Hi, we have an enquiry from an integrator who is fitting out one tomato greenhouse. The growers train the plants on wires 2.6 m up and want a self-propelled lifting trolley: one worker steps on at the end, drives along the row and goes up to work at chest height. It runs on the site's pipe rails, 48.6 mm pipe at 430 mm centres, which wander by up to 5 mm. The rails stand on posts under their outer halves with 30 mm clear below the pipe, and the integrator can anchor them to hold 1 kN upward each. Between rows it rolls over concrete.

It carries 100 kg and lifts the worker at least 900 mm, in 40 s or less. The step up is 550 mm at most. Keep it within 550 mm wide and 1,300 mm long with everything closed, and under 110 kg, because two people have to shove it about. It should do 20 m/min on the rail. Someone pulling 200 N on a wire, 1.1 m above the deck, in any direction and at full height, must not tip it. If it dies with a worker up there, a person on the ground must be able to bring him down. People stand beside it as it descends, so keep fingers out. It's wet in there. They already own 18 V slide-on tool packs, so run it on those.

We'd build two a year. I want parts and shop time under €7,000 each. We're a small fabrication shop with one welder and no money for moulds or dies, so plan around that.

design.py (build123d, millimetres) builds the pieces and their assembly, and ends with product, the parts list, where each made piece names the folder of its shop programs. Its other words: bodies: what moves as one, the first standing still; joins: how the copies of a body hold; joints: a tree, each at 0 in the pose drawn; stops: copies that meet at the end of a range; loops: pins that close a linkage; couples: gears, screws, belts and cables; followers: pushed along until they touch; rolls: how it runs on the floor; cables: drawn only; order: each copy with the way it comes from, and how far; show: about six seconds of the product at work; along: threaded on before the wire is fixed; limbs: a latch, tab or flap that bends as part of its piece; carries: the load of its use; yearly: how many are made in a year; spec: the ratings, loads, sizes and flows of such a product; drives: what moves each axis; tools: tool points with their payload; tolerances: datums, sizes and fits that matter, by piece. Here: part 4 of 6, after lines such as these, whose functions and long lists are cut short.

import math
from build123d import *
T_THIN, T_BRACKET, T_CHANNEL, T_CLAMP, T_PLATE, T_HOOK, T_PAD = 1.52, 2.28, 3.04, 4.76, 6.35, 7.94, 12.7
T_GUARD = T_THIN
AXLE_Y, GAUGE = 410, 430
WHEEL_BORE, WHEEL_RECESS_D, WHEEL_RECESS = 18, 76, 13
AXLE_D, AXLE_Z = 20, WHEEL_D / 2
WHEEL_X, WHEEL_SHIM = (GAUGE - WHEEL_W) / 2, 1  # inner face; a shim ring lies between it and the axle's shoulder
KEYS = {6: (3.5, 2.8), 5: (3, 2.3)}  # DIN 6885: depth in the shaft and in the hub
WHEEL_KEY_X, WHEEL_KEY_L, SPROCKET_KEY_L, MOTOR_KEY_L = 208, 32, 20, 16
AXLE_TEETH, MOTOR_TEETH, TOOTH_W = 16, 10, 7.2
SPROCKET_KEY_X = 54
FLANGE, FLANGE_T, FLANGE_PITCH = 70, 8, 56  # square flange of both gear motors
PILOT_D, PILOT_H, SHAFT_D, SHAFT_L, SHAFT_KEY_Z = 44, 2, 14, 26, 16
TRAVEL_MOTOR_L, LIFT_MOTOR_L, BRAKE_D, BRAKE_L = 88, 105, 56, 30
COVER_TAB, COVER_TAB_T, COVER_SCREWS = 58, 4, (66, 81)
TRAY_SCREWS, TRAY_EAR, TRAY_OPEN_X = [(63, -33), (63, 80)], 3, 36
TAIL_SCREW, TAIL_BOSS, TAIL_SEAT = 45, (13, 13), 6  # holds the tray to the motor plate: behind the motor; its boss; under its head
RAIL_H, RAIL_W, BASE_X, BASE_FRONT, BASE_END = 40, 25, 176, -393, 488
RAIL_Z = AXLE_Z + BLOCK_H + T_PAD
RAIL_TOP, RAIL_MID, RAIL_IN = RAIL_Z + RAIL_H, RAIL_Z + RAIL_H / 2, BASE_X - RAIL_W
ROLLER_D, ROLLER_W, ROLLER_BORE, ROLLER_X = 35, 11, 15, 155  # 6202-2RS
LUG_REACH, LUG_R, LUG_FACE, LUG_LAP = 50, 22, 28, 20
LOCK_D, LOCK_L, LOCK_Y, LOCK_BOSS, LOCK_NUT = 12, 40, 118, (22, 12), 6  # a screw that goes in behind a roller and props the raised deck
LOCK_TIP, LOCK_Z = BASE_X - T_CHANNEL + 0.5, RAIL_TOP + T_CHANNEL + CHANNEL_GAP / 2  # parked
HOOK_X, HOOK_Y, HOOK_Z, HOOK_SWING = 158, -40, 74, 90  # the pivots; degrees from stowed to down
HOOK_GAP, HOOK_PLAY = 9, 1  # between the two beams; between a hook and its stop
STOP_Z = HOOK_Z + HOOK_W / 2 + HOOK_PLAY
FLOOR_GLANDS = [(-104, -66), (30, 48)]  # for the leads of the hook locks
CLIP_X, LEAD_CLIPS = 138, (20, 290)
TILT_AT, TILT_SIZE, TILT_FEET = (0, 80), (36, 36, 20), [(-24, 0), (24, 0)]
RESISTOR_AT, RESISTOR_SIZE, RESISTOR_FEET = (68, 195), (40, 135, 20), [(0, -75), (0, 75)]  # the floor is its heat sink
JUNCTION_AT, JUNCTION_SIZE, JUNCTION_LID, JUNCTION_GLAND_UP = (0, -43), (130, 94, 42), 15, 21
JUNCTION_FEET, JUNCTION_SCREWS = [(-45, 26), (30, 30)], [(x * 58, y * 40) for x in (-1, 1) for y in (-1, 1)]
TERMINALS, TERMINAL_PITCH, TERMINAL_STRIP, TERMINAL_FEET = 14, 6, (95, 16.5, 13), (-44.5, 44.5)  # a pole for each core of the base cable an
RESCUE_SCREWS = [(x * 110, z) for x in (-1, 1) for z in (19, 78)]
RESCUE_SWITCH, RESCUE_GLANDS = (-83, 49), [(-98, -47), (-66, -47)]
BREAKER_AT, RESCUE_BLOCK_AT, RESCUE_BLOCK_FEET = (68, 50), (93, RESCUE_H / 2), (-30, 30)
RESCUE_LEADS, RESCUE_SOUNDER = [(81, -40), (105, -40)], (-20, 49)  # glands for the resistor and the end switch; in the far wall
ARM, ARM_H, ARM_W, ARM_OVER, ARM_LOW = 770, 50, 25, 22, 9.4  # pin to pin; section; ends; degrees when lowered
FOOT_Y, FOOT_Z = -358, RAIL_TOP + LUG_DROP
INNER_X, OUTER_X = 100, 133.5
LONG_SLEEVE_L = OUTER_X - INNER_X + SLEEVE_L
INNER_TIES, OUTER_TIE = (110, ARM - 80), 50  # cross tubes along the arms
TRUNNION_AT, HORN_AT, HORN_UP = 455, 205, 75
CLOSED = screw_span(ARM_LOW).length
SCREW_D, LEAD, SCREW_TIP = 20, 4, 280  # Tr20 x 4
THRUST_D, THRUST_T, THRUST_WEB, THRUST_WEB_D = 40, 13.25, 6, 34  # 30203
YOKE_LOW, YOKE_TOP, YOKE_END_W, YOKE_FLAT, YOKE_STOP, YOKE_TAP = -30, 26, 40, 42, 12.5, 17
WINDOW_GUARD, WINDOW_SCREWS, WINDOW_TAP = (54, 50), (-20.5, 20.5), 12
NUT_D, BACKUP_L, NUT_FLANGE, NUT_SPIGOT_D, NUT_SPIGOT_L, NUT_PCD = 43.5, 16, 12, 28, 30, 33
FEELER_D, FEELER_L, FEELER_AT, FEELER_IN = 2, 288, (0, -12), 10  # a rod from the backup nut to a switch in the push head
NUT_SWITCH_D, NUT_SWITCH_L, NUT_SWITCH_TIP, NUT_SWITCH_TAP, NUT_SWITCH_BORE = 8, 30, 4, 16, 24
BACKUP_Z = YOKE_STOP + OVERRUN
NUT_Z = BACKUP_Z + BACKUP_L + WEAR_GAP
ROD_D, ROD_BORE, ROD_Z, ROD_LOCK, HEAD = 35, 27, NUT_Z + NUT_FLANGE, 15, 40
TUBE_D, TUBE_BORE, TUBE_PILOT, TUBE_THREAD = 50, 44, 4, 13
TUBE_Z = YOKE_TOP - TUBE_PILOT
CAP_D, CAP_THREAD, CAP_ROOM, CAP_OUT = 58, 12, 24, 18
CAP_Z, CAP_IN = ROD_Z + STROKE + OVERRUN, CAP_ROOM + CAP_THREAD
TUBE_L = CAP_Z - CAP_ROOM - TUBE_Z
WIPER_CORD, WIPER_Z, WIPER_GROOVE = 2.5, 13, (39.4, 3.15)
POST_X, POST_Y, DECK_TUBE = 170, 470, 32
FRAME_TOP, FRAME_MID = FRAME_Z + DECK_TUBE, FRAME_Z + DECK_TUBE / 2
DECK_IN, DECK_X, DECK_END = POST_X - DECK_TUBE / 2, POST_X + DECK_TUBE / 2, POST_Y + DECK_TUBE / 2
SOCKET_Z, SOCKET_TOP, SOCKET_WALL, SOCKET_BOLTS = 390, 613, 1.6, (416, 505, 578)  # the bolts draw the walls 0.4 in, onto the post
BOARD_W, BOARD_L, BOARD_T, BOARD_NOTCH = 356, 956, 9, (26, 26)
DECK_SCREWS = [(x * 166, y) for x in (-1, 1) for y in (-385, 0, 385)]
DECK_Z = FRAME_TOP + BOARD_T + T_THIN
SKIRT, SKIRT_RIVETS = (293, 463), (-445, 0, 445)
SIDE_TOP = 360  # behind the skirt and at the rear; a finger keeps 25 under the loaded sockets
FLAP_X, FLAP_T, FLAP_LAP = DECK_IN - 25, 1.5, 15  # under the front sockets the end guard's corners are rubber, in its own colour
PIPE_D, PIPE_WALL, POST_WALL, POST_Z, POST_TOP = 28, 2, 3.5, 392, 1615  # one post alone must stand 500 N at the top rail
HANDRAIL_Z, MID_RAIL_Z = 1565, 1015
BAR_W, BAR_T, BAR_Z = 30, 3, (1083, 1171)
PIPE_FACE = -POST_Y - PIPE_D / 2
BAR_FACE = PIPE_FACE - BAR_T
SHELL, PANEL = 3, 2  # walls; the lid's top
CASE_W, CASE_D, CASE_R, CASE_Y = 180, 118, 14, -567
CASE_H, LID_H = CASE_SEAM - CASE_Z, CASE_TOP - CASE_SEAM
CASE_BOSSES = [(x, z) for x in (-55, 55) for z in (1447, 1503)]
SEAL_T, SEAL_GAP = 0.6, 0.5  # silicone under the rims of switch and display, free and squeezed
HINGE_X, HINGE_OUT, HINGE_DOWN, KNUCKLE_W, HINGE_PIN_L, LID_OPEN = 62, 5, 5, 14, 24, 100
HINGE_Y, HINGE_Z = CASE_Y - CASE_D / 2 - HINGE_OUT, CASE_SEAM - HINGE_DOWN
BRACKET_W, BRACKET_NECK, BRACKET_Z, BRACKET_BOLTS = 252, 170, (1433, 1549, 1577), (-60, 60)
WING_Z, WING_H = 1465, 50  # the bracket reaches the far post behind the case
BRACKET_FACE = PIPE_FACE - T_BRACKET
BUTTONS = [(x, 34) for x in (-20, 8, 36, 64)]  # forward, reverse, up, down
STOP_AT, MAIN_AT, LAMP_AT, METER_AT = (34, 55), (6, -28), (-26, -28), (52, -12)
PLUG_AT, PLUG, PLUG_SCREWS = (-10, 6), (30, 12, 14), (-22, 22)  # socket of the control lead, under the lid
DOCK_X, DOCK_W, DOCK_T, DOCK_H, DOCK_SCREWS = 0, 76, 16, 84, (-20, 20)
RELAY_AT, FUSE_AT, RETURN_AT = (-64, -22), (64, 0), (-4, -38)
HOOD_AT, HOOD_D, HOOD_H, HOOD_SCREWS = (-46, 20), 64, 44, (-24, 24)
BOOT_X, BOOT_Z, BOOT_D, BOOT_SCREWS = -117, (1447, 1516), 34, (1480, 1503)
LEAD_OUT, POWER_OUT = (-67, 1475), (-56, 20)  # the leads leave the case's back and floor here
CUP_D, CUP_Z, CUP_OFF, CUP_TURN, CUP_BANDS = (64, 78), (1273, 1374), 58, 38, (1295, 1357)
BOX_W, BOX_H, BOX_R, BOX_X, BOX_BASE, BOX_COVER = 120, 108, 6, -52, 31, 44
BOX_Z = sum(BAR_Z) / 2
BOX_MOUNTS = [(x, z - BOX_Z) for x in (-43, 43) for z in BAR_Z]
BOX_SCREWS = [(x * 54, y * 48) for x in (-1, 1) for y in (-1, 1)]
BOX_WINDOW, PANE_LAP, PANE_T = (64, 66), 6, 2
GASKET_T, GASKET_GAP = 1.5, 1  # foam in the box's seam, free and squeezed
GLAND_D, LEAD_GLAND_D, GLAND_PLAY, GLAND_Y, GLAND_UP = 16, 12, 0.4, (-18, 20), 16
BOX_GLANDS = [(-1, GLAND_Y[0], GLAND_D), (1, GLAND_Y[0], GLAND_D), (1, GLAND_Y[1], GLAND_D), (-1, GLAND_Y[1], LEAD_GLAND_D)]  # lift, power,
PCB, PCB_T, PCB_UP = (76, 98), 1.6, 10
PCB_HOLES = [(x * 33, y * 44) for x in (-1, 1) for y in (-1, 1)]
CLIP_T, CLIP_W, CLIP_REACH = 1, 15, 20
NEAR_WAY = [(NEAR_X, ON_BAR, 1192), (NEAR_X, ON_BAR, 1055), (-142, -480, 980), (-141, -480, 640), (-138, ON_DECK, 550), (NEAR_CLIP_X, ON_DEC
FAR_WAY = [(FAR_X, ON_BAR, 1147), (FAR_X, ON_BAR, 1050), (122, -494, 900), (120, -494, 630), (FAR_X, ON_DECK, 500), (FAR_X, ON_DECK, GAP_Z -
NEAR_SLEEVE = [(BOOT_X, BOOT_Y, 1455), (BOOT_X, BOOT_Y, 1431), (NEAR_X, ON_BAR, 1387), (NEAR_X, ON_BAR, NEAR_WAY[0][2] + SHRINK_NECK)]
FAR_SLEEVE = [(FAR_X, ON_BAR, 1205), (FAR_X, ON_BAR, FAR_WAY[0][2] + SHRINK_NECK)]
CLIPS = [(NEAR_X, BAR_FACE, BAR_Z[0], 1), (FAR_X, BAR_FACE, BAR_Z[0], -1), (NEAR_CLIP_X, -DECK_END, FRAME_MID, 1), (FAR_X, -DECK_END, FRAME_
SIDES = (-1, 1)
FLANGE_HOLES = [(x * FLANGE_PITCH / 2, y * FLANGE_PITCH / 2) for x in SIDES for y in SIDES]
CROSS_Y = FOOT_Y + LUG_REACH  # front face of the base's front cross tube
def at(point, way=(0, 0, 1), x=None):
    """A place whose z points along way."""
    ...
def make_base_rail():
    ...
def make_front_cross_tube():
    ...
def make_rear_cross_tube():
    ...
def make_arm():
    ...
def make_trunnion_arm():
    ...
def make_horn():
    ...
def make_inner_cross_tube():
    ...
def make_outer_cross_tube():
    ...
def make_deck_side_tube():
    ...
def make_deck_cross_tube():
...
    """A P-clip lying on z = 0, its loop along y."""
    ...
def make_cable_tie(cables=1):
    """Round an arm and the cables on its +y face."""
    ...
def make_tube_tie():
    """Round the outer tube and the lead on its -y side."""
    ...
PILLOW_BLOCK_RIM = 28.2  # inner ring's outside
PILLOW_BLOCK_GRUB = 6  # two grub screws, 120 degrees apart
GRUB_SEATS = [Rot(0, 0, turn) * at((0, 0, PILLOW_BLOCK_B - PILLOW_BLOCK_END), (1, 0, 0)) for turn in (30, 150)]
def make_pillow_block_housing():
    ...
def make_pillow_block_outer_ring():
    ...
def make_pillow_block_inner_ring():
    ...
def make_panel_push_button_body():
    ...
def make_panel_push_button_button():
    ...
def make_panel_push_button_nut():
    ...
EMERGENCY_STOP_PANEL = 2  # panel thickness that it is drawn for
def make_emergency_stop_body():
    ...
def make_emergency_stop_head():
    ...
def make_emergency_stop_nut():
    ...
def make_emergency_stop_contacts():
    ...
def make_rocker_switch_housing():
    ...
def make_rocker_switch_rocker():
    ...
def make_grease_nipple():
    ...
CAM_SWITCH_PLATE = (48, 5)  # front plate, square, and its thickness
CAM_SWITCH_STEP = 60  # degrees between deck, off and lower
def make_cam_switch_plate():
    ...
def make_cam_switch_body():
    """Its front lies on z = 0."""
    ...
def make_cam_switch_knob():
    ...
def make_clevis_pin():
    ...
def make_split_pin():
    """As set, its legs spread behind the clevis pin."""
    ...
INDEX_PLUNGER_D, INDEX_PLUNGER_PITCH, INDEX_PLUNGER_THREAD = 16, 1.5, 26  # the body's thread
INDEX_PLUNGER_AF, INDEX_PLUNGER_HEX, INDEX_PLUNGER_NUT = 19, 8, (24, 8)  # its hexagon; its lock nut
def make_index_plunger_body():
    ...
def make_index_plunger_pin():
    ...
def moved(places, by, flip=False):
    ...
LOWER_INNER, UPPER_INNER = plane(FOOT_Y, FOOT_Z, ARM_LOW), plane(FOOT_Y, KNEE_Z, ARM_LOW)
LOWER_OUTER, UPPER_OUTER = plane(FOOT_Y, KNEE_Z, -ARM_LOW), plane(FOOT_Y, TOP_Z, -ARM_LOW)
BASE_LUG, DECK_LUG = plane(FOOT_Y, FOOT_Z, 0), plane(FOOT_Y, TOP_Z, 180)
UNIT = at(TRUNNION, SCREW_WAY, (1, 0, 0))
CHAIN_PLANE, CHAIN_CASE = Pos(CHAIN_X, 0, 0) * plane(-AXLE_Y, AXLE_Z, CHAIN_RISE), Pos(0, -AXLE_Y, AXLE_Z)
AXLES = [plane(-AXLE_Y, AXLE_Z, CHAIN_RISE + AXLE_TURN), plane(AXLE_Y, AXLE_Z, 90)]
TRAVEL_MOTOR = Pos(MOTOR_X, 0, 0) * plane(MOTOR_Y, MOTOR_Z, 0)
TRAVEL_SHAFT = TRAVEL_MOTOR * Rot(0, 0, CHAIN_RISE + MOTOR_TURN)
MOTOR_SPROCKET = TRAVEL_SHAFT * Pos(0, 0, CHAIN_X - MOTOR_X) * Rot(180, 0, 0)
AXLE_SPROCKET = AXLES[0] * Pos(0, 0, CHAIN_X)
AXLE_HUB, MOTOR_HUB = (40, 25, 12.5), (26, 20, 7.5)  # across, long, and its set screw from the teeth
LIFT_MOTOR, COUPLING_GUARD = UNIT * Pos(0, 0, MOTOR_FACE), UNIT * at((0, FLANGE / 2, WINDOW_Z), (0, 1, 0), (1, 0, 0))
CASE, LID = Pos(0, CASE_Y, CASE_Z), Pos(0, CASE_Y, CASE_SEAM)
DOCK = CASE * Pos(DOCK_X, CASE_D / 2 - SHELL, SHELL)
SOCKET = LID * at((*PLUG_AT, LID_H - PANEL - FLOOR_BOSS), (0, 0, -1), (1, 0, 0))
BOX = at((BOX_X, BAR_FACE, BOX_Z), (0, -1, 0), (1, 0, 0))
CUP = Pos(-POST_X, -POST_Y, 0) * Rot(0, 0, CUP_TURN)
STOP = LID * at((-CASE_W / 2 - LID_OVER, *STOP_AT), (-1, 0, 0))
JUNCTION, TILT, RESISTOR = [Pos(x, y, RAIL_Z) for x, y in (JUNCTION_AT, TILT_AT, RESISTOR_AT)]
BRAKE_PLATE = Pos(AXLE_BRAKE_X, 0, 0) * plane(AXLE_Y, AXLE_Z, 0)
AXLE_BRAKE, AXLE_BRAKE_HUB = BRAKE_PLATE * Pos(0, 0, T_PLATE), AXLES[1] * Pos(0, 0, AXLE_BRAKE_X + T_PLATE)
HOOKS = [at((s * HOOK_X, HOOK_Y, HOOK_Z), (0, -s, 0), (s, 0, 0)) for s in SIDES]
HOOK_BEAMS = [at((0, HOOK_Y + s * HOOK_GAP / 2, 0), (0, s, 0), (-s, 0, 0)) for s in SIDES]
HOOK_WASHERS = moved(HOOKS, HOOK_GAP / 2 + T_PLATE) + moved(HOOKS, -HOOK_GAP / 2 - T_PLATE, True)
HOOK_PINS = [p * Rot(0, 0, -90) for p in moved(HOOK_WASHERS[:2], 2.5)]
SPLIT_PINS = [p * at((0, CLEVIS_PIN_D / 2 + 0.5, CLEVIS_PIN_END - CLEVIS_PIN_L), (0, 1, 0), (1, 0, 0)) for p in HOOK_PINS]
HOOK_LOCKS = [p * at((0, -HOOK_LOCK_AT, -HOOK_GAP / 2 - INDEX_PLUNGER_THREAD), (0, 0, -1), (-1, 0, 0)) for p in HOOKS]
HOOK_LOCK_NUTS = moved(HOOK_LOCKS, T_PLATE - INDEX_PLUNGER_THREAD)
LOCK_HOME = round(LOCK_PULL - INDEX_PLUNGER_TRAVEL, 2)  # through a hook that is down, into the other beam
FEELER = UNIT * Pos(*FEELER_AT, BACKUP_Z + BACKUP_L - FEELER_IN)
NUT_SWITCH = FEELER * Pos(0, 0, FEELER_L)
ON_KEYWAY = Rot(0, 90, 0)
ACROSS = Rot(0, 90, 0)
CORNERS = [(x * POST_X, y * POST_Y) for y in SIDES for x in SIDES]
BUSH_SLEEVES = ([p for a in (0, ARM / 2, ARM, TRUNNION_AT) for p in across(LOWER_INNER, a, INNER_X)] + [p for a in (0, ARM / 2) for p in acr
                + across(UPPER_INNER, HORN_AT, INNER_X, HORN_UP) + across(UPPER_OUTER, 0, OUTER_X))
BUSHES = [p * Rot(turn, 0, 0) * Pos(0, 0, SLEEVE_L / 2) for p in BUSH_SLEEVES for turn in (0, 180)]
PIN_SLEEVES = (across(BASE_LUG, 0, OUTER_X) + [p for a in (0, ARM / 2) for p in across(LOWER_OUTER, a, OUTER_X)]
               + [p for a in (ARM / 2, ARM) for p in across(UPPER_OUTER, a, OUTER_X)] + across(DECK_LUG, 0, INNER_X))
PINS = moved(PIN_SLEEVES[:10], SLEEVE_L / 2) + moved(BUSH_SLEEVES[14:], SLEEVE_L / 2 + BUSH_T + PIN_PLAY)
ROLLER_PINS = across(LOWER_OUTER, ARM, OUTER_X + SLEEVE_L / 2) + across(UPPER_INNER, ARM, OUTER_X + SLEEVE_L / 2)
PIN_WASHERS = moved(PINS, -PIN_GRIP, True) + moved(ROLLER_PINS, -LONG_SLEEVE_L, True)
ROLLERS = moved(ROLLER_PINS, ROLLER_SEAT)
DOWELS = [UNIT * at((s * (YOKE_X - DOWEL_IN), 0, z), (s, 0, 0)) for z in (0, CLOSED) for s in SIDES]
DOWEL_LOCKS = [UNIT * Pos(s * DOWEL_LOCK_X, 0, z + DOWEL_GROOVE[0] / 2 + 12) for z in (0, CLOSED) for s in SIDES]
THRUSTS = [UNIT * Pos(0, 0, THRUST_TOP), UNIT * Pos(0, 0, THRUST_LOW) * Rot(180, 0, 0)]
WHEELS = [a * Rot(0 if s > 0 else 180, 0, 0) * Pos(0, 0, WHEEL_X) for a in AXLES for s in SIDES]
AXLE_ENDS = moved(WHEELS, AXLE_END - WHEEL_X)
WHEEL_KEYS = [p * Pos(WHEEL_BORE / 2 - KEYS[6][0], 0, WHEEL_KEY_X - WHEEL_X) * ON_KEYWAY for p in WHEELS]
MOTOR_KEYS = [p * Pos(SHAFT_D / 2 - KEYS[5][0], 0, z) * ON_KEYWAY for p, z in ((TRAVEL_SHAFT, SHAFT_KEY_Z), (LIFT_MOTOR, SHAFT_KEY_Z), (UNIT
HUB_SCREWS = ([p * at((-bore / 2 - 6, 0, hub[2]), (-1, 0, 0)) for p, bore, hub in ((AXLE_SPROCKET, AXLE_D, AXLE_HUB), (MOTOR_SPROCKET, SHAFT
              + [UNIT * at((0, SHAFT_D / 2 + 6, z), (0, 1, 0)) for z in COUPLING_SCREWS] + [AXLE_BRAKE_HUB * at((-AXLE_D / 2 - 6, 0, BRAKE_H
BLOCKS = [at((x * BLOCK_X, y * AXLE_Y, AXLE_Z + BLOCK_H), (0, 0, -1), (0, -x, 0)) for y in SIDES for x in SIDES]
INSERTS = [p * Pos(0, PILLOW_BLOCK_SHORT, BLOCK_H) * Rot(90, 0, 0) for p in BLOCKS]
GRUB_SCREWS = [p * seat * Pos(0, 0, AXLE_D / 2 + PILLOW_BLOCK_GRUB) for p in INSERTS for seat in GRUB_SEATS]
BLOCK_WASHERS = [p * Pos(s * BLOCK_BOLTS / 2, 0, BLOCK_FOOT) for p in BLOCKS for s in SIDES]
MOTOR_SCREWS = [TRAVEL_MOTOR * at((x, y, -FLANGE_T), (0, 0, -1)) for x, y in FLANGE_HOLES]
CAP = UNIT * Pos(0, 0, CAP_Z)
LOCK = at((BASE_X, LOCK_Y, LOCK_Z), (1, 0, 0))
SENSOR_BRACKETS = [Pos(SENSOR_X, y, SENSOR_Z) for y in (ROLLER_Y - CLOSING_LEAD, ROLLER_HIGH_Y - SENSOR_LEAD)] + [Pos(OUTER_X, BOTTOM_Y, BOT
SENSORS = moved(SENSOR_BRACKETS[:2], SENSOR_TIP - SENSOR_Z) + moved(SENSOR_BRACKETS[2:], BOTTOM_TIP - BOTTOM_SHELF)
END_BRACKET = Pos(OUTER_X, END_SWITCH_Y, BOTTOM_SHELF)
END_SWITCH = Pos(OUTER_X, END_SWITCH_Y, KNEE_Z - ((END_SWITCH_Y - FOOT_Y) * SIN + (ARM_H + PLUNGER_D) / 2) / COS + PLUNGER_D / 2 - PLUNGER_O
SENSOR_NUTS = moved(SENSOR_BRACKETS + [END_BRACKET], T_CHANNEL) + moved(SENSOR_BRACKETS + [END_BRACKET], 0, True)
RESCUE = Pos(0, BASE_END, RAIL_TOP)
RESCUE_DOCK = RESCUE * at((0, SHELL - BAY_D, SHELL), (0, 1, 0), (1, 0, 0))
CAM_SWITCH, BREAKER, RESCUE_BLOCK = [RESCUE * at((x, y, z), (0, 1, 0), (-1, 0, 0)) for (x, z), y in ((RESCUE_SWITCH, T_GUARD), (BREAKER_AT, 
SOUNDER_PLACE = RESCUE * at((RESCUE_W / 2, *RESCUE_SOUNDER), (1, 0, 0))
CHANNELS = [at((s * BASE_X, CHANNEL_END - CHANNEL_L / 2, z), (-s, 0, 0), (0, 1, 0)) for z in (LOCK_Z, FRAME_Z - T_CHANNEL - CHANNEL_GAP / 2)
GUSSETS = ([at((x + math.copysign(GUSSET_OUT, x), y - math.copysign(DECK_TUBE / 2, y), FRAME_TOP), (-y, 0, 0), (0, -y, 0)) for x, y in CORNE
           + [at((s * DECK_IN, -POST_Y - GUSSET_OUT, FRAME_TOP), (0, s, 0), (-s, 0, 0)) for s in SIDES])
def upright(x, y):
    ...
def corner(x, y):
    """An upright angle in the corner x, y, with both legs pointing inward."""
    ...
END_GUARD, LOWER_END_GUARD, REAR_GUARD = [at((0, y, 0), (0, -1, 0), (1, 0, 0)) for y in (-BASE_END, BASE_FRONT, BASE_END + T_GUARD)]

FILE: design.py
RIVETS = ([at((s * (BASE_X + T_GUARD), y, z), (s, 0, 0)) for s in SIDES for y, z in SIDE_RIVETS]
          + [p * Pos(x, z, T_GUARD) for p, name in ((END_GUARD, "end_guard"), (LOWER_END_GUARD, "lower_end_guard")) for x, z in GUARDS[name][1]]
          + moved([REAR_GUARD * Pos(x, z) for x, z in GUARDS["rear_guard"][1]], 0, True)
          + [at((s * (DECK_X + T_GUARD), y, FRAME_MID), (s, 0, 0)) for s in SIDES for y in SKIRT_RIVETS])
BASE_RIVETS = len(RIVETS) - 2 * len(SKIRT_RIVETS)
# Through bolts, each with the length that it clamps: sockets 1 to 12, bars 13 to 16, bracket 17 to 19.
THROUGH = ([(at((x, math.copysign(DECK_END, y), z), (0, y, 0)), DECK_TUBE) for x, y in CORNERS for z in SOCKET_BOLTS]
           + [(at((x * POST_X, BAR_FACE, z), (0, -1, 0)), PIPE_D + BAR_T) for z in BAR_Z for x in SIDES]
           + [(at((x, BRACKET_FACE, z), (0, -1, 0)), PIPE_D + T_BRACKET) for x, z in [(x, HANDRAIL_Z) for x in BRACKET_BOLTS] + [(POST_X, WING_Z)]])
RAIL_BOLTS = [p for p, grip in THROUGH]
RAIL_NUTS = [p * Pos(0, 0, -grip) * Rot(180, 0, 0) for p, grip in THROUGH]
CLIP_PLACES = [at((x, y, z), (0, -1, 0), (side, 0, 0)) for x, y, z, side in CLIPS] + [at((s * CLIP_X, y, RAIL_Z), (0, 0, 1), (-s, 0, 0)) for s in SIDES for y in LEAD_CLIPS]
CLIP_SCREWS = [p * Pos(CLIP_REACH, 0, 2 * CLIP_T) for p in CLIP_PLACES]
# Tapping screws: chain cover 1 and 2, chain tray 3 and 4, case 5 to 8, boot 9 and 10, hood 11 and 12, contactor 13, fuse 14, clips 15 and 16, socket 17 and 18,
# return block 19, breaker and rescue block 20 to 22, rescue box 23 to 26, junction box 27 to 30.
TAPPING = ([at((x, CROSS_Y + RAIL_W / 2, RAIL_Z - COVER_TAB_T), (0, 0, -1)) for x in COVER_SCREWS] + [CHAIN_CASE * at((x, y, -TRAY_EAR), (0, 0, -1)) for x, y in TRAY_SCREWS]
           + [at((x, PIPE_FACE, z), (0, 1, 0)) for x, z in CASE_BOSSES + [(BOOT_X, z) for z in BOOT_SCREWS]]
           + [CASE * Pos(HOOD_AT[0], HOOD_AT[1] + y, SHELL) for y in HOOD_SCREWS] + [CASE * Pos(x, y, SHELL + FLOOR_BOSS + 2) for x, y in (RELAY_SCREW, FUSE_SCREW)]
           + CLIP_SCREWS[2:4] + [SOCKET * Pos(x, 0, 2) for x in PLUG_SCREWS] + [CASE * Pos(*RETURN_SCREW, SHELL + FLOOR_BOSS + 2)]
           + [RESCUE * at((x, y, z), (0, 1, 0)) for points, y in ((RESCUE_FEET, RESCUE_BACK + 2), (RESCUE_SCREWS, T_GUARD)) for x, z in points]
           + [JUNCTION * Pos(x, y, JUNCTION_SIZE[2] + SHELL) for x, y in JUNCTION_SCREWS])
DECK_TAPPING = [Pos(x, y, DECK_Z) for x, y in DECK_SCREWS]
# Mounting screws: control box 1 to 4, dock 5 and 6, coupling guard 7 and 8, clips 9 and 10, chain tray 11, spare dock 12 and 13, rescue switch 14 to 17,
# and on the floor: clips 18 to 21, junction box 22 and 23, which go in with sealant, tilt switch 24 and 25, resistor 26 and 27.
M4_SCREWS = ([BOX * Pos(x, y, SHELL) for x, y in BOX_MOUNTS] + [DOCK * at((x, SHELL, DOCK_H / 2), (0, 1, 0)) for x in DOCK_SCREWS]
             + [COUPLING_GUARD * Pos(x, 0, T_THIN) for x in WINDOW_SCREWS] + CLIP_SCREWS[:2] + [TRAVEL_MOTOR * Pos(TAIL_SCREW, 0, T_PLATE + TAIL_SEAT)]
             + [RESCUE_DOCK * at((x, SHELL, DOCK_H / 2), (0, 1, 0)) for x in DOCK_SCREWS] + [CAM_SWITCH * Pos(x, y, CAM_SWITCH_PLATE[1] / 2) for x, y in CAM_SWITCH_SCREWS]
             + CLIP_SCREWS[4:] + [p * Pos(x, y, z) for p, feet, z in ((JUNCTION, JUNCTION_FEET, SHELL), (TILT, TILT_FEET, 2), (RESISTOR, RESISTOR_FEET, 2)) for x, y in feet])
UNDER_FLOOR = RAIL_Z - T_THIN
M4_NUTS = moved(M4_SCREWS[:4], -SHELL - BAR_T, True) + moved(CLIP_SCREWS[:2], -2 * CLIP_T - BAR_T, True) + [at((x, y, UNDER_FLOOR), (0, 0, -1)) for x, y in FLOOR_SCREWS]
# Power glands: control box 1 to 3, battery case 4, rescue box 5 and 6, junction box 7 and 8.
# Lead glands: control box 1, battery case 2, rescue box 3 and 4, junction box 5 to 12, floor 13 and 14. Those of the case have their domes inside.
IN_BOX = [BOX * at((s * BOX_W / 2, y, GLAND_UP), (s, 0, 0), (0, 1, 0)) for s, y, d in BOX_GLANDS]
GLANDS = IN_BOX[:3] + [CASE * Pos(*POWER_OUT, SHELL)] + [RESCUE * at((x, y, 0), (0, 0, -1)) for x, y in RESCUE_GLANDS] + [JUNCTION * p for p in JUNCTION_WAYS[:2]]
LEAD_GLANDS = ([IN_BOX[3], at((LEAD_OUT[0], CASE_Y + CASE_D / 2 - SHELL, LEAD_OUT[1]), (0, -1, 0))] + [RESCUE * at((x, y, 0), (0, 0, -1)) for x, y in RESCUE_LEADS]
               + [JUNCTION * p for p in JUNCTION_WAYS[2:]] + [at((x, y, UNDER_FLOOR), (0, 0, -1)) for x, y in FLOOR_GLANDS])
GLAND_NUTS, LEAD_GLAND_NUTS = moved(GLANDS, -SHELL, True), moved(LEAD_GLANDS[:-2], -SHELL, True) + moved(LEAD_GLANDS[-2:], -T_THIN, True)
BUTTON_PLACES = [LID * Pos(x, y, LID_H) for x, y in BUTTONS]
LAMP, MAIN, METER = LID * Pos(*LAMP_AT, LID_H), LID * Pos(*MAIN_AT, LID_H + SEAL_GAP), LID * Pos(*METER_AT, LID_H + SEAL_GAP)
TIE_AT, TUBE_TIE_AT = (260, 600), (140, 100)
TIES = [UPPER_OUTER * Pos(a, 0, s * OUTER_X) for s in SIDES for a in TIE_AT] + [LOWER_INNER * Pos(TIE_AT[1], 0, s * INNER_X) * Rot(180, 0, 0) for s in SIDES]
TWIN_TIES = [LOWER_INNER * Pos(TIE_AT[0], 0, s * INNER_X) * Rot(180, 0, 0) for s in SIDES]

if __name__ == "__main__":
    arm, trunnion_arm, horn, inner_cross, outer_cross = make_arm(), make_trunnion_arm(), make_horn(), make_inner_cross_tube(), make_outer_cross_tube()
    base_rail, pad, lug, channel, switch_bracket = make_base_rail(), make_bearing_pad(), make_pivot_lug(), make_roller_channel(), make_switch_bracket()
    bush_sleeve, pin_sleeve, roller_sleeve, bush = make_bush_sleeve(), make_pin_sleeve(), make_roller_sleeve(), make_bush()
    pin, roller_pin, nut_pin = make_pivot_pin(), make_roller_pin(), make_dowel(*NUT_PIN)
    hook_beam, hook_stop, hook, clevis_pin, split_pin, bottom_bracket = make_hook_beam(), make_hook_stop(), make_rail_hook(), make_clevis_pin(), make_split_pin(), make_bottom_bracket()
    lock_body, lock_pin, lock_nut = make_index_plunger_body(), make_index_plunger_pin(), make_nut(INDEX_PLUNGER_D, *INDEX_PLUNGER_NUT)
    horn_cap, flap, brake_screw, sprocket_key, twin_tie, tube_tie = make_horn_cap(), make_corner_flap(), make_cap_screw(6, 16), make_key(6, SPROCKET_KEY_L), make_cable_tie(2), make_tube_tie()
    dock, battery, fuse_box = make_battery_dock(), make_battery(), make_footed_box((18, 44, 30), 12, [Vector(FUSE_SCREW) - Vector(FUSE_AT)])
    axle, wheel, shim = make_axle(), make_wheel(), make_ring(WHEEL_BORE, 25, WHEEL_SHIM)
    block, block_outer, block_inner = make_pillow_block_housing(), make_pillow_block_outer_ring(), make_pillow_block_inner_ring()
    side_tube, cross_tube, socket, gusset = make_deck_side_tube(), make_deck_cross_tube(), make_post_socket(), make_gusset()
    rear_post, top_rail, plug, bar = make_rear_post(), make_top_rail(), make_post_plug(), make_box_bar()
    upper_guard = make_upper_side_guard()
    upper_strip, lower_strip, rear_strip, edge_strip = make_upper_corner_strip(), make_lower_corner_strip(), make_rear_corner_strip(), make_edge_strip()
    roller_inner, roller_outer, circlip = make_ring(ROLLER_BORE, 21.4, ROLLER_W), make_ring(21.5, ROLLER_D, ROLLER_W), make_circlip()
    cup, cone, dowel, hinge_pin, shaft = make_thrust_cup(), make_thrust_cone(), make_trunnion_pin(), make_spring_pin(), make_motor_shaft()
    washer12, washer10, washer8 = make_ring(13, 24, 2.5), make_ring(10.5, 20, 2), make_ring(8.4, 24, 2)
    lock_washer, grub_screw, contact = make_ring(8.7, 13.5, 2.5), make_set_screw(PILLOW_BLOCK_GRUB, PILLOW_BLOCK_GRUB), make_dock_contact()
    nut12, nut6, nut4 = make_nut(12, 18, 10.8, 3.6), make_nut(6, 10, 5.2, 1.8), make_nut(4, 7, 3.2, 1.8)
    sensor_nut, gland_nut, lead_gland_nut = make_nut(12, 17, 4), make_nut(GLAND_D, 19, 4), make_nut(LEAD_GLAND_D, 15, 4)
    button_body, button, button_nut = make_panel_push_button_body(), make_panel_push_button_button(), make_panel_push_button_nut()
    wheel_key, motor_key, rivet, hex_bolt = make_key(6, WHEEL_KEY_L), make_key(5, MOTOR_KEY_L), make_rivet(), make_hex_bolt(10, 30)
    wheel_screw, flange_screw, spacer_screw = make_cap_screw(8, 20), make_cap_screw(6, 20), make_cap_screw(6, 80)
    rail_bolt, m4_screw = make_button_screw(6, 40), make_button_screw(4, 12)
    hub_screw, dowel_lock, nut_lock = make_set_screw(5, 6), make_set_screw(6, 12), make_set_screw(NUT_LOCK, 3)
    tapping, deck_screw, board_screw, cover_screw, strip_screw = [make_tapping_screw(*size) for size in ((4.2, 13), (4.2, 19), (2.9, 9.5), (2.9, 13), (2.9, 19))]
    sensor, gland, lead_gland, band, clip, tie = make_limit_switch(), make_gland(GLAND_D), make_gland(LEAD_GLAND_D), make_hose_band(), make_conduit_clip(), make_cable_tie()

    assembly = Compound(children=[
        *[at((s * (BASE_X - RAIL_W / 2), 0, RAIL_MID), (s, 0, 0), (0, 1, 0)) * base_rail for s in SIDES],  # Base rail
        at((0, CROSS_Y + RAIL_W / 2, RAIL_MID), (0, -1, 0), (1, 0, 0)) * make_front_cross_tube(),  # Front cross tube-1
        at((0, BASE_END - RAIL_W / 2, RAIL_MID), (0, -1, 0), (1, 0, 0)) * make_rear_cross_tube(),  # Rear cross tube-1
        *[Pos(0, y * AXLE_Y, RAIL_Z - T_PAD) * Rot(0, 0, 90 - 90 * x) * pad for y in SIDES for x in SIDES],  # Bearing pad
        *[frame * Pos(0, 0, s * x) * lug for frame, x in ((BASE_LUG, OUTER_X), (DECK_LUG, INNER_X)) for s in SIDES],  # Pivot lug
        *[p * channel for p in CHANNELS],  # Roller channel
        TRAVEL_MOTOR * make_motor_plate(),  # Motor plate-1
        *[p * switch_bracket for p in SENSOR_BRACKETS[:2]],  # Switch bracket
        *[p * bottom_bracket for p in (SENSOR_BRACKETS[2], END_BRACKET)],  # Bottom switch bracket
        SENSORS[0] * sensor,  # Closing switch-1
        *[p * sensor for p in SENSORS[1:]],  # Limit switch
        END_SWITCH * make_end_switch(),  # Rescue end switch-1
        END_SWITCH * make_end_switch_plunger(),  # Rescue end switch plunger-1
        *[p * sensor_nut for p in SENSOR_NUTS],  # Limit switch nut
        Pos(0, 0, UNDER_FLOOR) * make_floor_plate(),  # Floor plate-1
        *[p * hook_beam for p in HOOK_BEAMS],  # Hook beam
        *[Pos(s * HOOK_X, HOOK_Y, STOP_Z + HOOK_GAP / 2) * hook_stop for s in SIDES],  # Hook stop
        *[p * Rot(0, 0, -HOOK_SWING) * hook for p in moved(HOOKS, -T_HOOK / 2)],  # Rail hook
        *[p * clevis_pin for p in HOOK_PINS],  # Hook pin
        *[p * washer12 for p in HOOK_WASHERS],  # Hook washer
        *[p * split_pin for p in SPLIT_PINS],  # Hook split pin
        *[p * lock_body for p in HOOK_LOCKS],  # Hook lock
        *[p * lock_pin for p in moved(HOOK_LOCKS, -LOCK_HOME)],  # Hook lock pin
        *[p * lock_nut for p in HOOK_LOCK_NUTS],  # Hook lock nut
        TILT * make_footed_box(TILT_SIZE, 12, TILT_FEET),  # Tilt switch-1
        BRAKE_PLATE * make_brake_plate(),  # Brake plate-1
        AXLE_BRAKE * make_axle_brake(),  # Rear brake-1
        AXLE_BRAKE_HUB * make_brake_hub(),  # Rear brake hub-1
        *[BRAKE_PLATE * at((x, y, 0), (0, 0, -1)) * brake_screw for x, y in BRAKE_HOLES],  # Brake screw
        LOCK * make_lock_boss(),  # Lock boss-1
        LOCK * Pos(0, 0, LOCK_BOSS[1]) * make_nut(12, 18, LOCK_NUT),  # Lock screw nut-1
        LOCK * Pos(0, 0, LOCK_TIP + LOCK_L - BASE_X) * make_hex_bolt(LOCK_D, LOCK_L),  # Scissor lock screw-1
        RESCUE * make_rescue_box(),  # Rescue box-1
        RESCUE_DOCK * dock,  # Spare dock-1
        *[RESCUE_DOCK * p * contact for p in CONTACTS],  # Spare dock contact
        RESCUE_DOCK * Pos(0, 0.1, 0) * battery,  # Spare battery-1
        BREAKER * fuse_box,  # Rescue breaker-1
        RESCUE_BLOCK * make_footed_box((16, 46, 16), 12, [(0, z) for z in RESCUE_BLOCK_FEET]),  # Rescue terminal block-1
        RESISTOR * make_footed_box(RESISTOR_SIZE, 15, RESISTOR_FEET),  # Rescue resistor-1
        SOUNDER_PLACE * make_sounder(),  # Rescue sounder-1
        moved([SOUNDER_PLACE], -SHELL, True)[0] * gland_nut,  # Rescue sounder nut-1
        CAM_SWITCH * Pos(0, 0, -T_GUARD) * make_cam_switch_body(),  # Rescue switch-1
        CAM_SWITCH * make_cam_switch_plate(),  # Rescue switch plate-1
        CAM_SWITCH * Rot(0, 0, CAM_SWITCH_STEP) * make_cam_switch_knob(),  # Rescue switch knob-1
        JUNCTION * make_junction_box(),  # Junction box-1
        JUNCTION * Pos(0, 0, JUNCTION_GLAND_UP) * make_terminal_strip(),  # Junction terminal strip-1
        *[JUNCTION * Pos(x, 0, JUNCTION_GLAND_UP + TERMINAL_STRIP[2] / 2) * strip_screw for x in TERMINAL_FEET],  # Terminal strip screw
        JUNCTION * Pos(0, 0, JUNCTION_SIZE[2] + JUNCTION_LID) * Rot(180, 0, 0) * make_junction_lid(),  # Junction box lid-1
        *[p * axle for p in AXLES],  # Axle
        *[p * wheel for p in WHEELS[:2]],  # Drive wheel
        *[p * wheel for p in WHEELS[2:]],  # Idler wheel
        *[p * shim for p in moved(WHEELS, -WHEEL_SHIM)],  # Wheel shim
        *[p * wheel_key for p in WHEEL_KEYS],  # Wheel key
        *[p * washer8 for p in AXLE_ENDS],  # Wheel washer
        *[p * lock_washer for p in moved(AXLE_ENDS, 2)],  # Wheel locking washer
        *[p * wheel_screw for p in moved(AXLE_ENDS, 4.5)],  # Wheel screw
        *[p * block for p in BLOCKS],  # Pillow block
        *[p * block_outer for p in BLOCKS],  # Pillow block outer ring
        *[p * block_inner for p in INSERTS],  # Pillow block inner ring
        *[p * grub_screw for p in GRUB_SCREWS],  # Pillow block set screw
        *[p * washer10 for p in BLOCK_WASHERS],  # Block washer
        *[p * hex_bolt for p in moved(BLOCK_WASHERS, 2)],  # Block bolt
        *[p * Pos(AXLE_D / 2 - KEYS[6][0], 0, SPROCKET_KEY_X) * ON_KEYWAY * sprocket_key for p in AXLES],  # Sprocket key
        AXLE_SPROCKET * make_sprocket(AXLE_TEETH, AXLE_D, 6, *AXLE_HUB),  # Axle sprocket-1
        MOTOR_SPROCKET * make_sprocket(MOTOR_TEETH, SHAFT_D, 5, *MOTOR_HUB),  # Motor sprocket-1
        *[p * hub_screw for p in HUB_SCREWS],  # Hub set screw
        CHAIN_PLANE * make_chain(),  # Chain-1
        CHAIN_CASE * make_chain_cover(),  # Chain cover-1
        CHAIN_CASE * make_chain_tray(),  # Chain tray-1
        TRAVEL_MOTOR * make_gear_motor(TRAVEL_MOTOR_L),  # Travel motor-1
        TRAVEL_SHAFT * shaft,  # Travel motor shaft-1
        *[p * motor_key for p in MOTOR_KEYS],  # Motor key
        TRAVEL_MOTOR * Pos(0, 0, T_PLATE) * make_motor_clamp(),  # Motor clamp-1
        *[p * flange_screw for p in MOTOR_SCREWS],  # Motor screw
        *[LOWER_INNER * Pos(0, 0, s * INNER_X) * trunnion_arm for s in SIDES],  # Trunnion arm
        *[frame * Pos(0, 0, s * x) * arm for frame, x in ((LOWER_OUTER, OUTER_X), (UPPER_INNER, INNER_X), (UPPER_OUTER, OUTER_X)) for s in SIDES],  # Scissor arm
        *[UPPER_INNER * Pos(HORN_AT, 0, s * INNER_X) * Rot(0, 0, 90) * horn for s in SIDES],  # Horn
        *[UPPER_INNER * at((HORN_AT, HORN_UP + ARM_OVER, s * INNER_X), (0, 1, 0), (1, 0, 0)) * horn_cap for s in SIDES],  # Horn cap
        *[frame * Pos(a, 0, 0) * ACROSS * inner_cross for frame in (LOWER_INNER, UPPER_INNER) for a in INNER_TIES],  # Inner cross tube
        *[frame * Pos(a, 0, 0) * ACROSS * outer_cross for frame, a in ((LOWER_OUTER, ARM - OUTER_TIE), (UPPER_OUTER, OUTER_TIE))],  # Outer cross tube

        *[p * bush_sleeve for p in BUSH_SLEEVES],  # Bush sleeve
        *[p * pin_sleeve for p in PIN_SLEEVES],  # Pin sleeve
        *[p * roller_sleeve for p in moved(ROLLER_PINS, -LONG_SLEEVE_L / 2)],  # Roller sleeve
        *[p * bush for p in BUSHES],  # Pivot bush
        *[p * pin for p in PINS],  # Pivot pin
        *[p * roller_pin for p in ROLLER_PINS],  # Roller pin
        *[p * washer12 for p in PIN_WASHERS],  # Pin washer
        *[p * nut12 for p in moved(PIN_WASHERS, 2.5)],  # Pin lock nut
        *[p * roller_inner for p in ROLLERS],  # Roller inner ring
        *[p * roller_outer for p in ROLLERS],  # Roller outer ring
        *[p * circlip for p in moved(ROLLERS, ROLLER_W)],  # Roller circlip
        UNIT * make_thrust_yoke(),  # Thrust yoke-1
        *[p * cup for p in THRUSTS],  # Thrust bearing outer ring
        *[p * cone for p in THRUSTS],  # Thrust bearing inner ring
        UNIT * make_lead_screw(),  # Lead screw-1
        THRUSTS[1] * Pos(0, 0, THRUST_T) * make_nut(16, 24, 8),  # Bearing nut, thread lock-1
        UNIT * make_coupling(),  # Coupling-1
        UNIT * make_motor_spacer(),  # Motor spacer-1
        COUPLING_GUARD * make_coupling_guard(),  # Coupling guard-1
        LIFT_MOTOR * make_gear_motor(LIFT_MOTOR_L, hand_wind=True),  # Lift motor-1
        LIFT_MOTOR * shaft,  # Lift motor shaft-1
        *[LIFT_MOTOR * at((x, y, -FLANGE_T), (0, 0, -1)) * spacer_screw for x, y in FLANGE_HOLES],  # Spacer screw
        UNIT * Pos(0, 0, BACKUP_Z) * make_backup_nut(),  # Backup nut-1
        UNIT * Pos(0, 0, NUT_Z) * make_lift_nut(),  # Lift nut-1
        *[UNIT * at((x, y, NUT_Z + NUT_PIN_IN), (0, 0, -1)) * nut_pin for x, y in NUT_PINS],  # Backup nut pin
        UNIT * Pos(0, 0, ROD_Z) * make_push_tube(),  # Push tube-1
        *[UNIT * at((s * ((NUT_SPIGOT_D + NUT_PRESS) / 2 + 3), 0, ROD_Z + ROD_LOCK), (s, 0, 0)) * nut_lock for s in SIDES],  # Nut set screw
        UNIT * Pos(0, 0, CLOSED) * make_push_head(),  # Push head-1
        FEELER * make_wear_feeler(),  # Wear feeler-1
        NUT_SWITCH * make_nut_switch(),  # Nut switch-1
        UNIT * Pos(*FEELER_AT, CLOSED + HEAD / 2) * make_nut(NUT_SWITCH_D, 13, 4),  # Nut switch lock nut-1
        UNIT * Pos(0, 0, TUBE_Z) * make_outer_tube(),  # Outer tube-1
        UNIT * Pos(0, 0, YOKE_TOP) * make_tube_flange(),  # Tube flange-1
        *[UNIT * Pos(x, y, YOKE_TOP + T_PLATE) * flange_screw for x, y in FLANGE_HOLES],  # Flange screw
        CAP * make_guide_cap(),  # Guide cap-1
        CAP * Pos(0, 0, WIPER_Z) * make_wiper(),  # Wiper ring-1
        CAP * GREASE_PORT * make_grease_nipple(),  # Grease nipple-1
        CAP * SIGHT_PORT * make_sight_plug(),  # Sight plug-1
        *[p * dowel for p in DOWELS],  # Trunnion pin
        *[p * dowel_lock for p in DOWEL_LOCKS],  # Trunnion set screw
        *[at((s * POST_X, 0, FRAME_MID), (s, 0, 0), (0, s, 0)) * side_tube for s in SIDES],  # Deck side tube
        at((0, -POST_Y, FRAME_MID), (0, -1, 0), (1, 0, 0)) * make_deck_front_tube(),  # Deck front tube-1
        *[Pos(0, y, FRAME_MID) * cross_tube for y in (FOOT_Y - LUG_REACH - DECK_TUBE / 2, 0, POST_Y)],  # Deck cross tube
        *[upright(x, y) * socket for x, y in CORNERS],  # Post socket
        *[p * gusset for p in GUSSETS],  # Gusset
        Pos(0, 0, FRAME_TOP) * make_deck_board(),  # Deck board-1
        Pos(0, 0, FRAME_TOP + BOARD_T) * make_tread_plate(),  # Tread plate-1
        *[p * deck_screw for p in DECK_TAPPING],  # Deck screw
        *[at((s * DECK_X, 0, 0), (s, 0, 0), (0, s, 0)) * upper_guard for s in SIDES],  # Upper side guard
        Plane.YZ.offset(-BASE_X - T_GUARD).location * make_lower_side_guard(),  # Lower side guard-1
        Plane.YZ.offset(BASE_X).location * make_far_side_guard(),  # Far side guard-1
        END_GUARD * make_end_guard(),  # End guard-1
        *[at((0, FLAP_T / 2 - BASE_END, 0), (0, -s, 0), (s, 0, 0)) * flap for s in SIDES],  # Corner flap
        LOWER_END_GUARD * make_lower_end_guard(),  # Lower end guard-1
        REAR_GUARD * make_rear_guard(),  # Rear guard-1
        *[corner(s * BASE_X, -BASE_END) * upper_strip for s in SIDES],  # Upper corner strip
        *[corner(s * BASE_X, BASE_FRONT) * lower_strip for s in SIDES],  # Lower corner strip
        *[corner(s * BASE_X, BASE_END) * rear_strip for s in SIDES],  # Rear corner strip
        *[at((s * BASE_X, 0, SIDE_TOP), (0, 0, -1), (0, -s, 0)) * edge_strip for s in SIDES],  # Edge strip
        *[p * rivet for p in RIVETS],  # Guard rivet
        upright(*CORNERS[0]) * make_front_post(),  # Front post-1
        upright(*CORNERS[1]) * make_bracket_post(),  # Bracket post-1
        *[upright(x, y) * rear_post for x, y in CORNERS[2:]],  # Rear post
        *[at((s * POST_X, 0, HANDRAIL_Z), (1, 0, 0), (0, 1, 0)) * top_rail for s in SIDES],  # Top rail
        *[at((s * POST_X, 0, MID_RAIL_Z), (1, 0, 0), (0, 1, 0)) * top_rail for s in SIDES],  # Middle rail
        at((0, -POST_Y, HANDRAIL_Z), (0, -1, 0), (1, 0, 0)) * make_cross_rail(),  # Cross rail-1
        *[Pos(x, y, POST_TOP) * plug for x, y in CORNERS],  # Post plug
        *[p * rail_bolt for p in RAIL_BOLTS],  # Rail bolt
        *[p * nut6 for p in RAIL_NUTS],  # Rail lock nut
        *[at((0, PIPE_FACE - BAR_T / 2, z), (0, -1, 0), (1, 0, 0)) * bar for z in BAR_Z],  # Box bar
        at((0, PIPE_FACE, 0), (0, -1, 0), (1, 0, 0)) * make_case_bracket(),  # Case bracket-1
        CASE * make_case(),  # Battery case-1
        LID * make_case_lid(),  # Case lid-1
        *[at((s * (HINGE_X - HINGE_PIN_L / 2), HINGE_Y, HINGE_Z), (s, 0, 0)) * hinge_pin for s in SIDES],  # Hinge pin
        DOCK * dock,  # Battery dock-1
        *[DOCK * p * contact for p in CONTACTS],  # Battery dock contact
        DOCK * battery,  # Battery-1
        CASE * Pos(*RELAY_AT, SHELL + FLOOR_BOSS) * make_footed_box((30, 30, 42), 12, [Vector(RELAY_SCREW) - Vector(RELAY_AT)]),  # Contactor-1
        CASE * Pos(*FUSE_AT, SHELL + FLOOR_BOSS) * fuse_box,  # Fuse holder-1
        CASE * Pos(*RETURN_AT, SHELL + FLOOR_BOSS) * make_footed_box((34, 16, 20), 12, [Vector(RETURN_SCREW) - Vector(RETURN_AT)]),  # Return terminal block-1
        *[p * button_body for p in BUTTON_PLACES],  # Command button body
        *[p * button for p in BUTTON_PLACES],  # Command button
        *[p * button_nut for p in BUTTON_PLACES],  # Command button nut
        SOCKET * make_footed_box(PLUG, 10, [(x, 0) for x in PLUG_SCREWS]),  # Button socket-1
        STOP * make_emergency_stop_body(),  # Emergency stop-1
        STOP * make_emergency_stop_head(),  # Emergency stop head-1
        STOP * Pos(0, 0, EMERGENCY_STOP_PANEL - SHELL) * make_emergency_stop_nut(),  # Emergency stop nut-1
        STOP * make_emergency_stop_contacts(),  # Emergency stop contacts-1
        LAMP * make_power_lamp(),  # Power lamp-1
        moved([LAMP], -PANEL, True)[0] * make_nut(8, 10, 2),  # Lamp nut-1
        MAIN * make_rocker_switch_housing(),  # Main switch-1
        MAIN * make_rocker_switch_rocker(),  # Main switch rocker-1
        MAIN * make_switch_boot(),  # Main switch boot-1
        METER * make_voltage_display(),  # Voltage display-1
        METER * make_display_gasket(),  # Display gasket-1
        CASE * Pos(*HOOD_AT, 0) * make_cable_hood(),  # Cable hood-1
        Pos(BOOT_X, BRACKET_FACE - BOOT_D / 2, 0) * make_lead_boot(),  # Lead boot-1
        CUP * make_clip_cup(),  # Clip cup-1
        *[CUP * Pos(0, 0, z) * band for z in CUP_BANDS],  # Cup band
        BOX * make_control_box(),  # Control box-1
        BOX * Pos(0, 0, PCB_UP) * make_control_board(),  # Control board-1
        *[BOX * Pos(x, y, PCB_UP + PCB_T) * board_screw for x, y in PCB_HOLES],  # Board screw
        BOX * Pos(0, 0, BOX_BASE - GASKET_GAP) * make_box_gasket(),  # Box gasket-1
        BOX * Pos(0, 0, BOX_BASE) * make_box_cover(),  # Box cover-1
        BOX * Pos(0, 0, BOX_BASE + BOX_COVER - SHELL - PANE_T) * make_window_pane(),  # Window pane-1
        *[BOX * Pos(x, y, BOX_BASE + 4) * cover_screw for x, y in BOX_SCREWS],  # Cover screw
        *[p * gland for p in GLANDS],  # Cable gland
        *[p * gland_nut for p in GLAND_NUTS],  # Gland nut
        *[p * lead_gland for p in LEAD_GLANDS],  # Lead gland
        *[p * lead_gland_nut for p in LEAD_GLAND_NUTS],  # Lead gland nut
        *[p * m4_screw for p in M4_SCREWS],  # Mounting screw
        *[p * nut4 for p in M4_NUTS],  # Mounting lock nut
        *[p * tapping for p in TAPPING],  # Tapping screw
        make_conduit(NEAR_WAY, (BOX_Z - 30, BOX_Z + 42)),  # Near conduit-1
        make_conduit(FAR_WAY),  # Far conduit-1
        make_lead_sleeve(NEAR_SLEEVE),  # Near lead sleeve-1
        make_lead_sleeve(FAR_SLEEVE),  # Far lead sleeve-1
        *[p * clip for p in CLIP_PLACES],  # Conduit clip
        *[p * tie for p in TIES],  # Cable tie
        *[p * twin_tie for p in TWIN_TIES],  # Twin cable tie
        *[UNIT * Pos(0, 0, z) * tube_tie for z in TUBE_TIE_AT],  # Tube cable tie
    ])


# ======================================================================== Product
def copies(name, *numbers):
    return [f"{name}-{n}" for n in numbers]


def span(name, first, last):
    return copies(name, *range(first, last + 1))


def xyz(v):
    return [round(c, 3) for c in v]


def axis_of(place):
    return xyz(Plane(place).z_dir)


def put(names, way=(0, 0, 1), travel=60):
    return {"put": [names] if isinstance(names, str) else names, "from": xyz(way), "travel": travel}


def along(name, places, first=1, last=None, travel=40):
    """Each of these copies goes in along its own z."""
    return [put(f"{name}-{n}", axis_of(places[n - 1]), travel) for n in range(first, (last or len(places)) + 1)]


def group(name, *steps):
    return {"group": name, "steps": [s for step in steps for s in (step if isinstance(step, list) else [step])]}


def made(folder, material, finish):
    return {"folder": folder, "material": material, "finish": finish}


def bought(name, material, finish, grams, *threads):
    return {"bought": name, "material": material, "finish": finish, "grams": grams, **({"threads": list(threads)} if threads else {})}


def thread(male, d, pitch, start, end):
    return {"male": male, "d": d, "pitch": pitch, "from": list(start) if isinstance(start, tuple) else [0, 0, start], "to": list(end) if isinstance(end, tuple) else [0, 0, end]}


STEEL, S355, SHEET = "mild steel S235", "structural steel S355", "steel DC01"
ALLOY, HARD_ALLOY, ALLOY_SHEET = "aluminium 6061-T6", "aluminium 7075-T6", "aluminium 5052-H32"
IVORY, PINK, ZINC, BLACK, ANODISED = "#ece9dc paint", "#c81e50 paint", "zinc steel", "#26272b paint", "#26272b hard anodised"
TRAVEL_UNIT = "DC planetary gear motor 18 V 150 W, 3000 rpm, 20:1, 8 N m, suppressed, with spring-applied brake 0.25 N m"
LIFT_UNIT = "DC planetary gear motor 18 V 250 W, 3000 rpm, 30:1, 20 N m, suppressed, with spring-applied brake 1 N m and hand-wind socket"
BLOCK_UNIT = "pillow block UCP204, shaft 20, 33.3 high, bolts 95 apart"
THRUST_UNIT = "taper roller bearing 30203, 17 x 40 x 13.25"
ROLLER_UNIT = "sealed ball bearing 6202-2RS, 15 x 35 x 11"
STOP_UNIT = "emergency stop button 16 mm, 30 mm head, twist release, 2 NC, IP65"
SENSOR_UNIT = "inductive proximity limit switch M12, 8 mm, NPN normally closed, 10 to 30 V, IP67"
BUTTON_UNIT = "panel push button 16 mm, momentary, flush, 3 A, IP65"
ROCKER_UNIT = "rectangular rocker switch 21 x 15, cut-out 19.2 x 13, 1-pole, 10 A"
DOCK_UNIT = "battery dock for 18 V slide-on packs, 40 A contacts"
PACK_UNIT = "lithium-ion tool battery pack 18 V 6 Ah, 108 Wh, with protection and thermistor"
METER_UNIT = "potted LED panel voltmeter 5 to 30 V, snap-in, 48 x 29, with gasket, IP65"
END_UNIT = "sealed plunger limit switch, neck M12x1, normally closed, 10 A at 30 V DC, travel 5.5, IP67"
BRAKE_UNIT = "enclosed spring-applied brake 8 N m, 18 V 20 W, 94 x 30, hub bore 20 with keyway 6, with release screws, IP65"
JUNCTION_UNIT = f"junction box 130 x 94 x 57, lid with seal, IP66, with {TERMINALS}-pole terminal strip 2.5 mm2 24 A"
SOUNDER_UNIT = "panel piezo buzzer M16, 3 to 24 V DC, 85 dB, IP67"
CAM_UNIT = "rotary cam switch 25 A, 4-pole changeover 1-0-2, spring return from 2, plate 48 x 48, IP65"
LOCK_UNIT = "spring-loaded indexing plunger M16x1.5, pin 10, travel 12, with position switch, closed when the pin is right out, 30 V DC, IP67"
CONDUIT, SHRINK = "corrugated split conduit 19 x 22", "heat-shrink sleeve 26/13"
DOCK_THREADS = [thread(False, 4, 0.7, (x, 0, DOCK_H / 2), (x, -10, DOCK_H / 2)) for x in DOCK_SCREWS]

PIECES = {
    "Base rail": made("base_rail", STEEL, IVORY), "Front cross tube": made("front_cross_tube", STEEL, IVORY), "Rear cross tube": made("rear_cross_tube", STEEL, IVORY),
    "Bearing pad": made("bearing_pad", STEEL, IVORY), "Pivot lug": made("pivot_lug", STEEL, IVORY), "Roller channel": made("roller_channel", STEEL, IVORY),
    "Motor plate": made("motor_plate", STEEL, IVORY), "Switch bracket": made("switch_bracket", STEEL, IVORY),
    "Bottom switch bracket": made("bottom_bracket", STEEL, IVORY), "Lock boss": made("lock_boss", STEEL, IVORY), "Motor clamp": made("motor_clamp", STEEL, ZINC),
    "Floor plate": made("floor_plate", SHEET, IVORY), "Brake plate": made("brake_plate", STEEL, IVORY), "Rescue box": made("rescue_box", "PA12", "#6a6e70 paint"),
    "Axle": made("axle", "steel C45", "blackened steel"), "Drive wheel": made("drive_wheel", HARD_ALLOY, ANODISED), "Idler wheel": made("drive_wheel", HARD_ALLOY, ANODISED),
    "Chain cover": made("chain_cover", "PA12", "#6a6e70 paint"), "Chain tray": made("chain_tray", "PA12", "#6a6e70 paint"),
    "Trunnion arm": made("trunnion_arm", S355, IVORY), "Scissor arm": made("arm", S355, IVORY), "Horn": made("horn", S355, IVORY),
    "Inner cross tube": made("inner_cross_tube", STEEL, IVORY), "Outer cross tube": made("outer_cross_tube", STEEL, IVORY),
    "Bush sleeve": made("bush_sleeve", STEEL, IVORY), "Pin sleeve": made("pin_sleeve", STEEL, IVORY), "Roller sleeve": made("roller_sleeve", STEEL, IVORY),
    "Pivot pin": made("pivot_pin", "steel C45", ZINC), "Roller pin": made("roller_pin", "steel C45", ZINC), "Trunnion pin": made("trunnion_pin", "steel C45", ZINC),
    "Thrust yoke": made("thrust_yoke", ALLOY, "aluminium"), "Motor spacer": made("motor_spacer", ALLOY, "aluminium"), "Coupling": made("coupling", "steel C45", ZINC),
    "Lead screw": made("lead_screw", "steel C45", "bright steel") | {"threads": [thread(True, SCREW_D, LEAD, SCREW_RELIEF, SCREW_TIP)]},
    "Lift nut": made("lift_nut", "phosphor bronze", "bronze") | {"threads": [thread(False, SCREW_D, LEAD, 0, NUT_FLANGE + NUT_SPIGOT_L)]},
    "Backup nut": made("backup_nut", "phosphor bronze", "bronze") | {"threads": [thread(False, SCREW_D, LEAD, 0, BACKUP_L)]},
    "Push tube": made("push_tube", S355, ZINC), "Push head": made("push_head", S355, ZINC),
    "Outer tube": made("outer_tube", STEEL, ZINC) | {"threads": [thread(True, TUBE_D, 1.5, TUBE_L - TUBE_THREAD, TUBE_L)]}, "Tube flange": made("tube_flange", STEEL, ZINC),
    "Guide cap": made("guide_cap", "phosphor bronze", "bronze") | {"threads": [thread(False, TUBE_D, 1.5, -CAP_IN, -CAP_ROOM - CAP_RELIEF[1])]},
    "Deck side tube": made("deck_side_tube", S355, IVORY), "Deck front tube": made("deck_front_tube", S355, IVORY), "Deck cross tube": made("deck_cross_tube", S355, IVORY),
    "Post socket": made("post_socket", S355, IVORY), "Gusset": made("gusset", STEEL, IVORY),
    "Deck board": made("deck_board", "plywood", "#55605f paint"), "Tread plate": made("tread_plate", ALLOY_SHEET, "#70787c paint"),
    "Upper side guard": made("upper_side_guard", ALLOY_SHEET, PINK), "Lower side guard": made("lower_side_guard", ALLOY_SHEET, PINK),
    "End guard": made("end_guard", ALLOY_SHEET, PINK), "Lower end guard": made("lower_end_guard", ALLOY_SHEET, PINK),
    "Far side guard": made("far_side_guard", ALLOY_SHEET, PINK), "Rear guard": made("rear_guard", ALLOY_SHEET, PINK), "Box gasket": made("box_gasket", "foam", "#b8b4aa plastic"),
    **{name: made(name.lower().replace(" ", "_"), "aluminium 6063-T6", "aluminium") for name in ("Upper corner strip", "Lower corner strip", "Rear corner strip", "Edge strip", "Box bar")},
    "Front post": made("front_post", S355, IVORY), "Bracket post": made("bracket_post", S355, IVORY),
    "Rear post": made("rear_post", S355, IVORY), "Top rail": made("top_rail", S355, IVORY), "Middle rail": made("top_rail", S355, IVORY), "Cross rail": made("cross_rail", S355, IVORY),
    "Case bracket": made("case_bracket", STEEL, BLACK), "Battery case": made("case", "PA12", "#23707c paint"), "Case lid": made("case_lid", "PA12", "#2e3036 paint"),
    "Cable hood": made("cable_hood", "PA12", "#cfc8aa paint"), "Lead boot": made("lead_boot", "PA12", "#bcbec4 paint"), "Clip cup": made("clip_cup", "PA12", "#b4b7b2 paint"),
    "Control box": made("control_box", "PA12", "#d6d0c2 paint"), "Box cover": made("box_cover", "PA12", "#d6d0c2 paint"),
    "Window pane": made("window_pane", "acrylic", "clear"), "Control board": made("control_board", "FR4", "green plastic"), "Coupling guard": made("coupling_guard", SHEET, BLACK),
    "Hook beam": made("hook_beam", STEEL, IVORY), "Hook stop": made("hook_stop", STEEL, IVORY), "Rail hook": made("rail_hook", S355, ZINC),
    "Horn cap": made("horn_cap", STEEL, IVORY), "Wear feeler": made("wear_feeler", "stainless steel 304", "stainless steel"), "Corner flap": made("corner_flap", "silicone", "#c81e50 plastic"),
    "Travel motor": bought(TRAVEL_UNIT, "steel", "black paint", 2700), "Travel motor shaft": bought(TRAVEL_UNIT, "steel", "bright steel", 65),
    "Lift motor": bought(LIFT_UNIT, "steel", "black paint", 3200), "Lift motor shaft": bought(LIFT_UNIT, "steel", "bright steel", 65),
    "Pillow block": bought(BLOCK_UNIT, "cast iron", "dark grey paint", 500), "Pillow block outer ring": bought(BLOCK_UNIT, "bearing steel 100Cr6 with rubber seals", "bright steel", 88),
    "Pillow block inner ring": bought(BLOCK_UNIT, "bearing steel 100Cr6", "bright steel", 70, *[thread(False, PILLOW_BLOCK_GRUB, 1, *[tuple(xyz((p * Pos(0, 0, d / 2)).position)) for d in (PILLOW_BLOCK_RIM, AXLE_D)]) for p in GRUB_SEATS]),
    "Pillow block set screw": {"bought": "ISO4026 M6x6"},
    "Thrust bearing outer ring": bought(THRUST_UNIT, "bearing steel 100Cr6", "ground steel", 25), "Thrust bearing inner ring": bought(THRUST_UNIT, "bearing steel 100Cr6", "ground steel", 50),
    "Roller inner ring": bought(ROLLER_UNIT, "bearing steel 100Cr6", "ground steel", 15), "Roller outer ring": bought(ROLLER_UNIT, "bearing steel 100Cr6", "ground steel", 30),
    "Roller circlip": bought("external circlip DIN471 15 x 1", "spring steel", "blackened steel", 0.7) | {"flexible": True},
    "Pivot bush": bought("flanged bronze bush 16 x 20 x 14, flange 26 x 2, graphite-plugged, self-lubricating", "phosphor bronze", "bronze", 17),
    "Axle sprocket": bought("sprocket 08B-1, 16 teeth, bore 20, keyway 6", "steel C45", "steel", 250, thread(False, 5, 0.8, (-AXLE_HUB[0] / 2, 0, AXLE_HUB[2]), (-AXLE_D / 2, 0, AXLE_HUB[2]))),
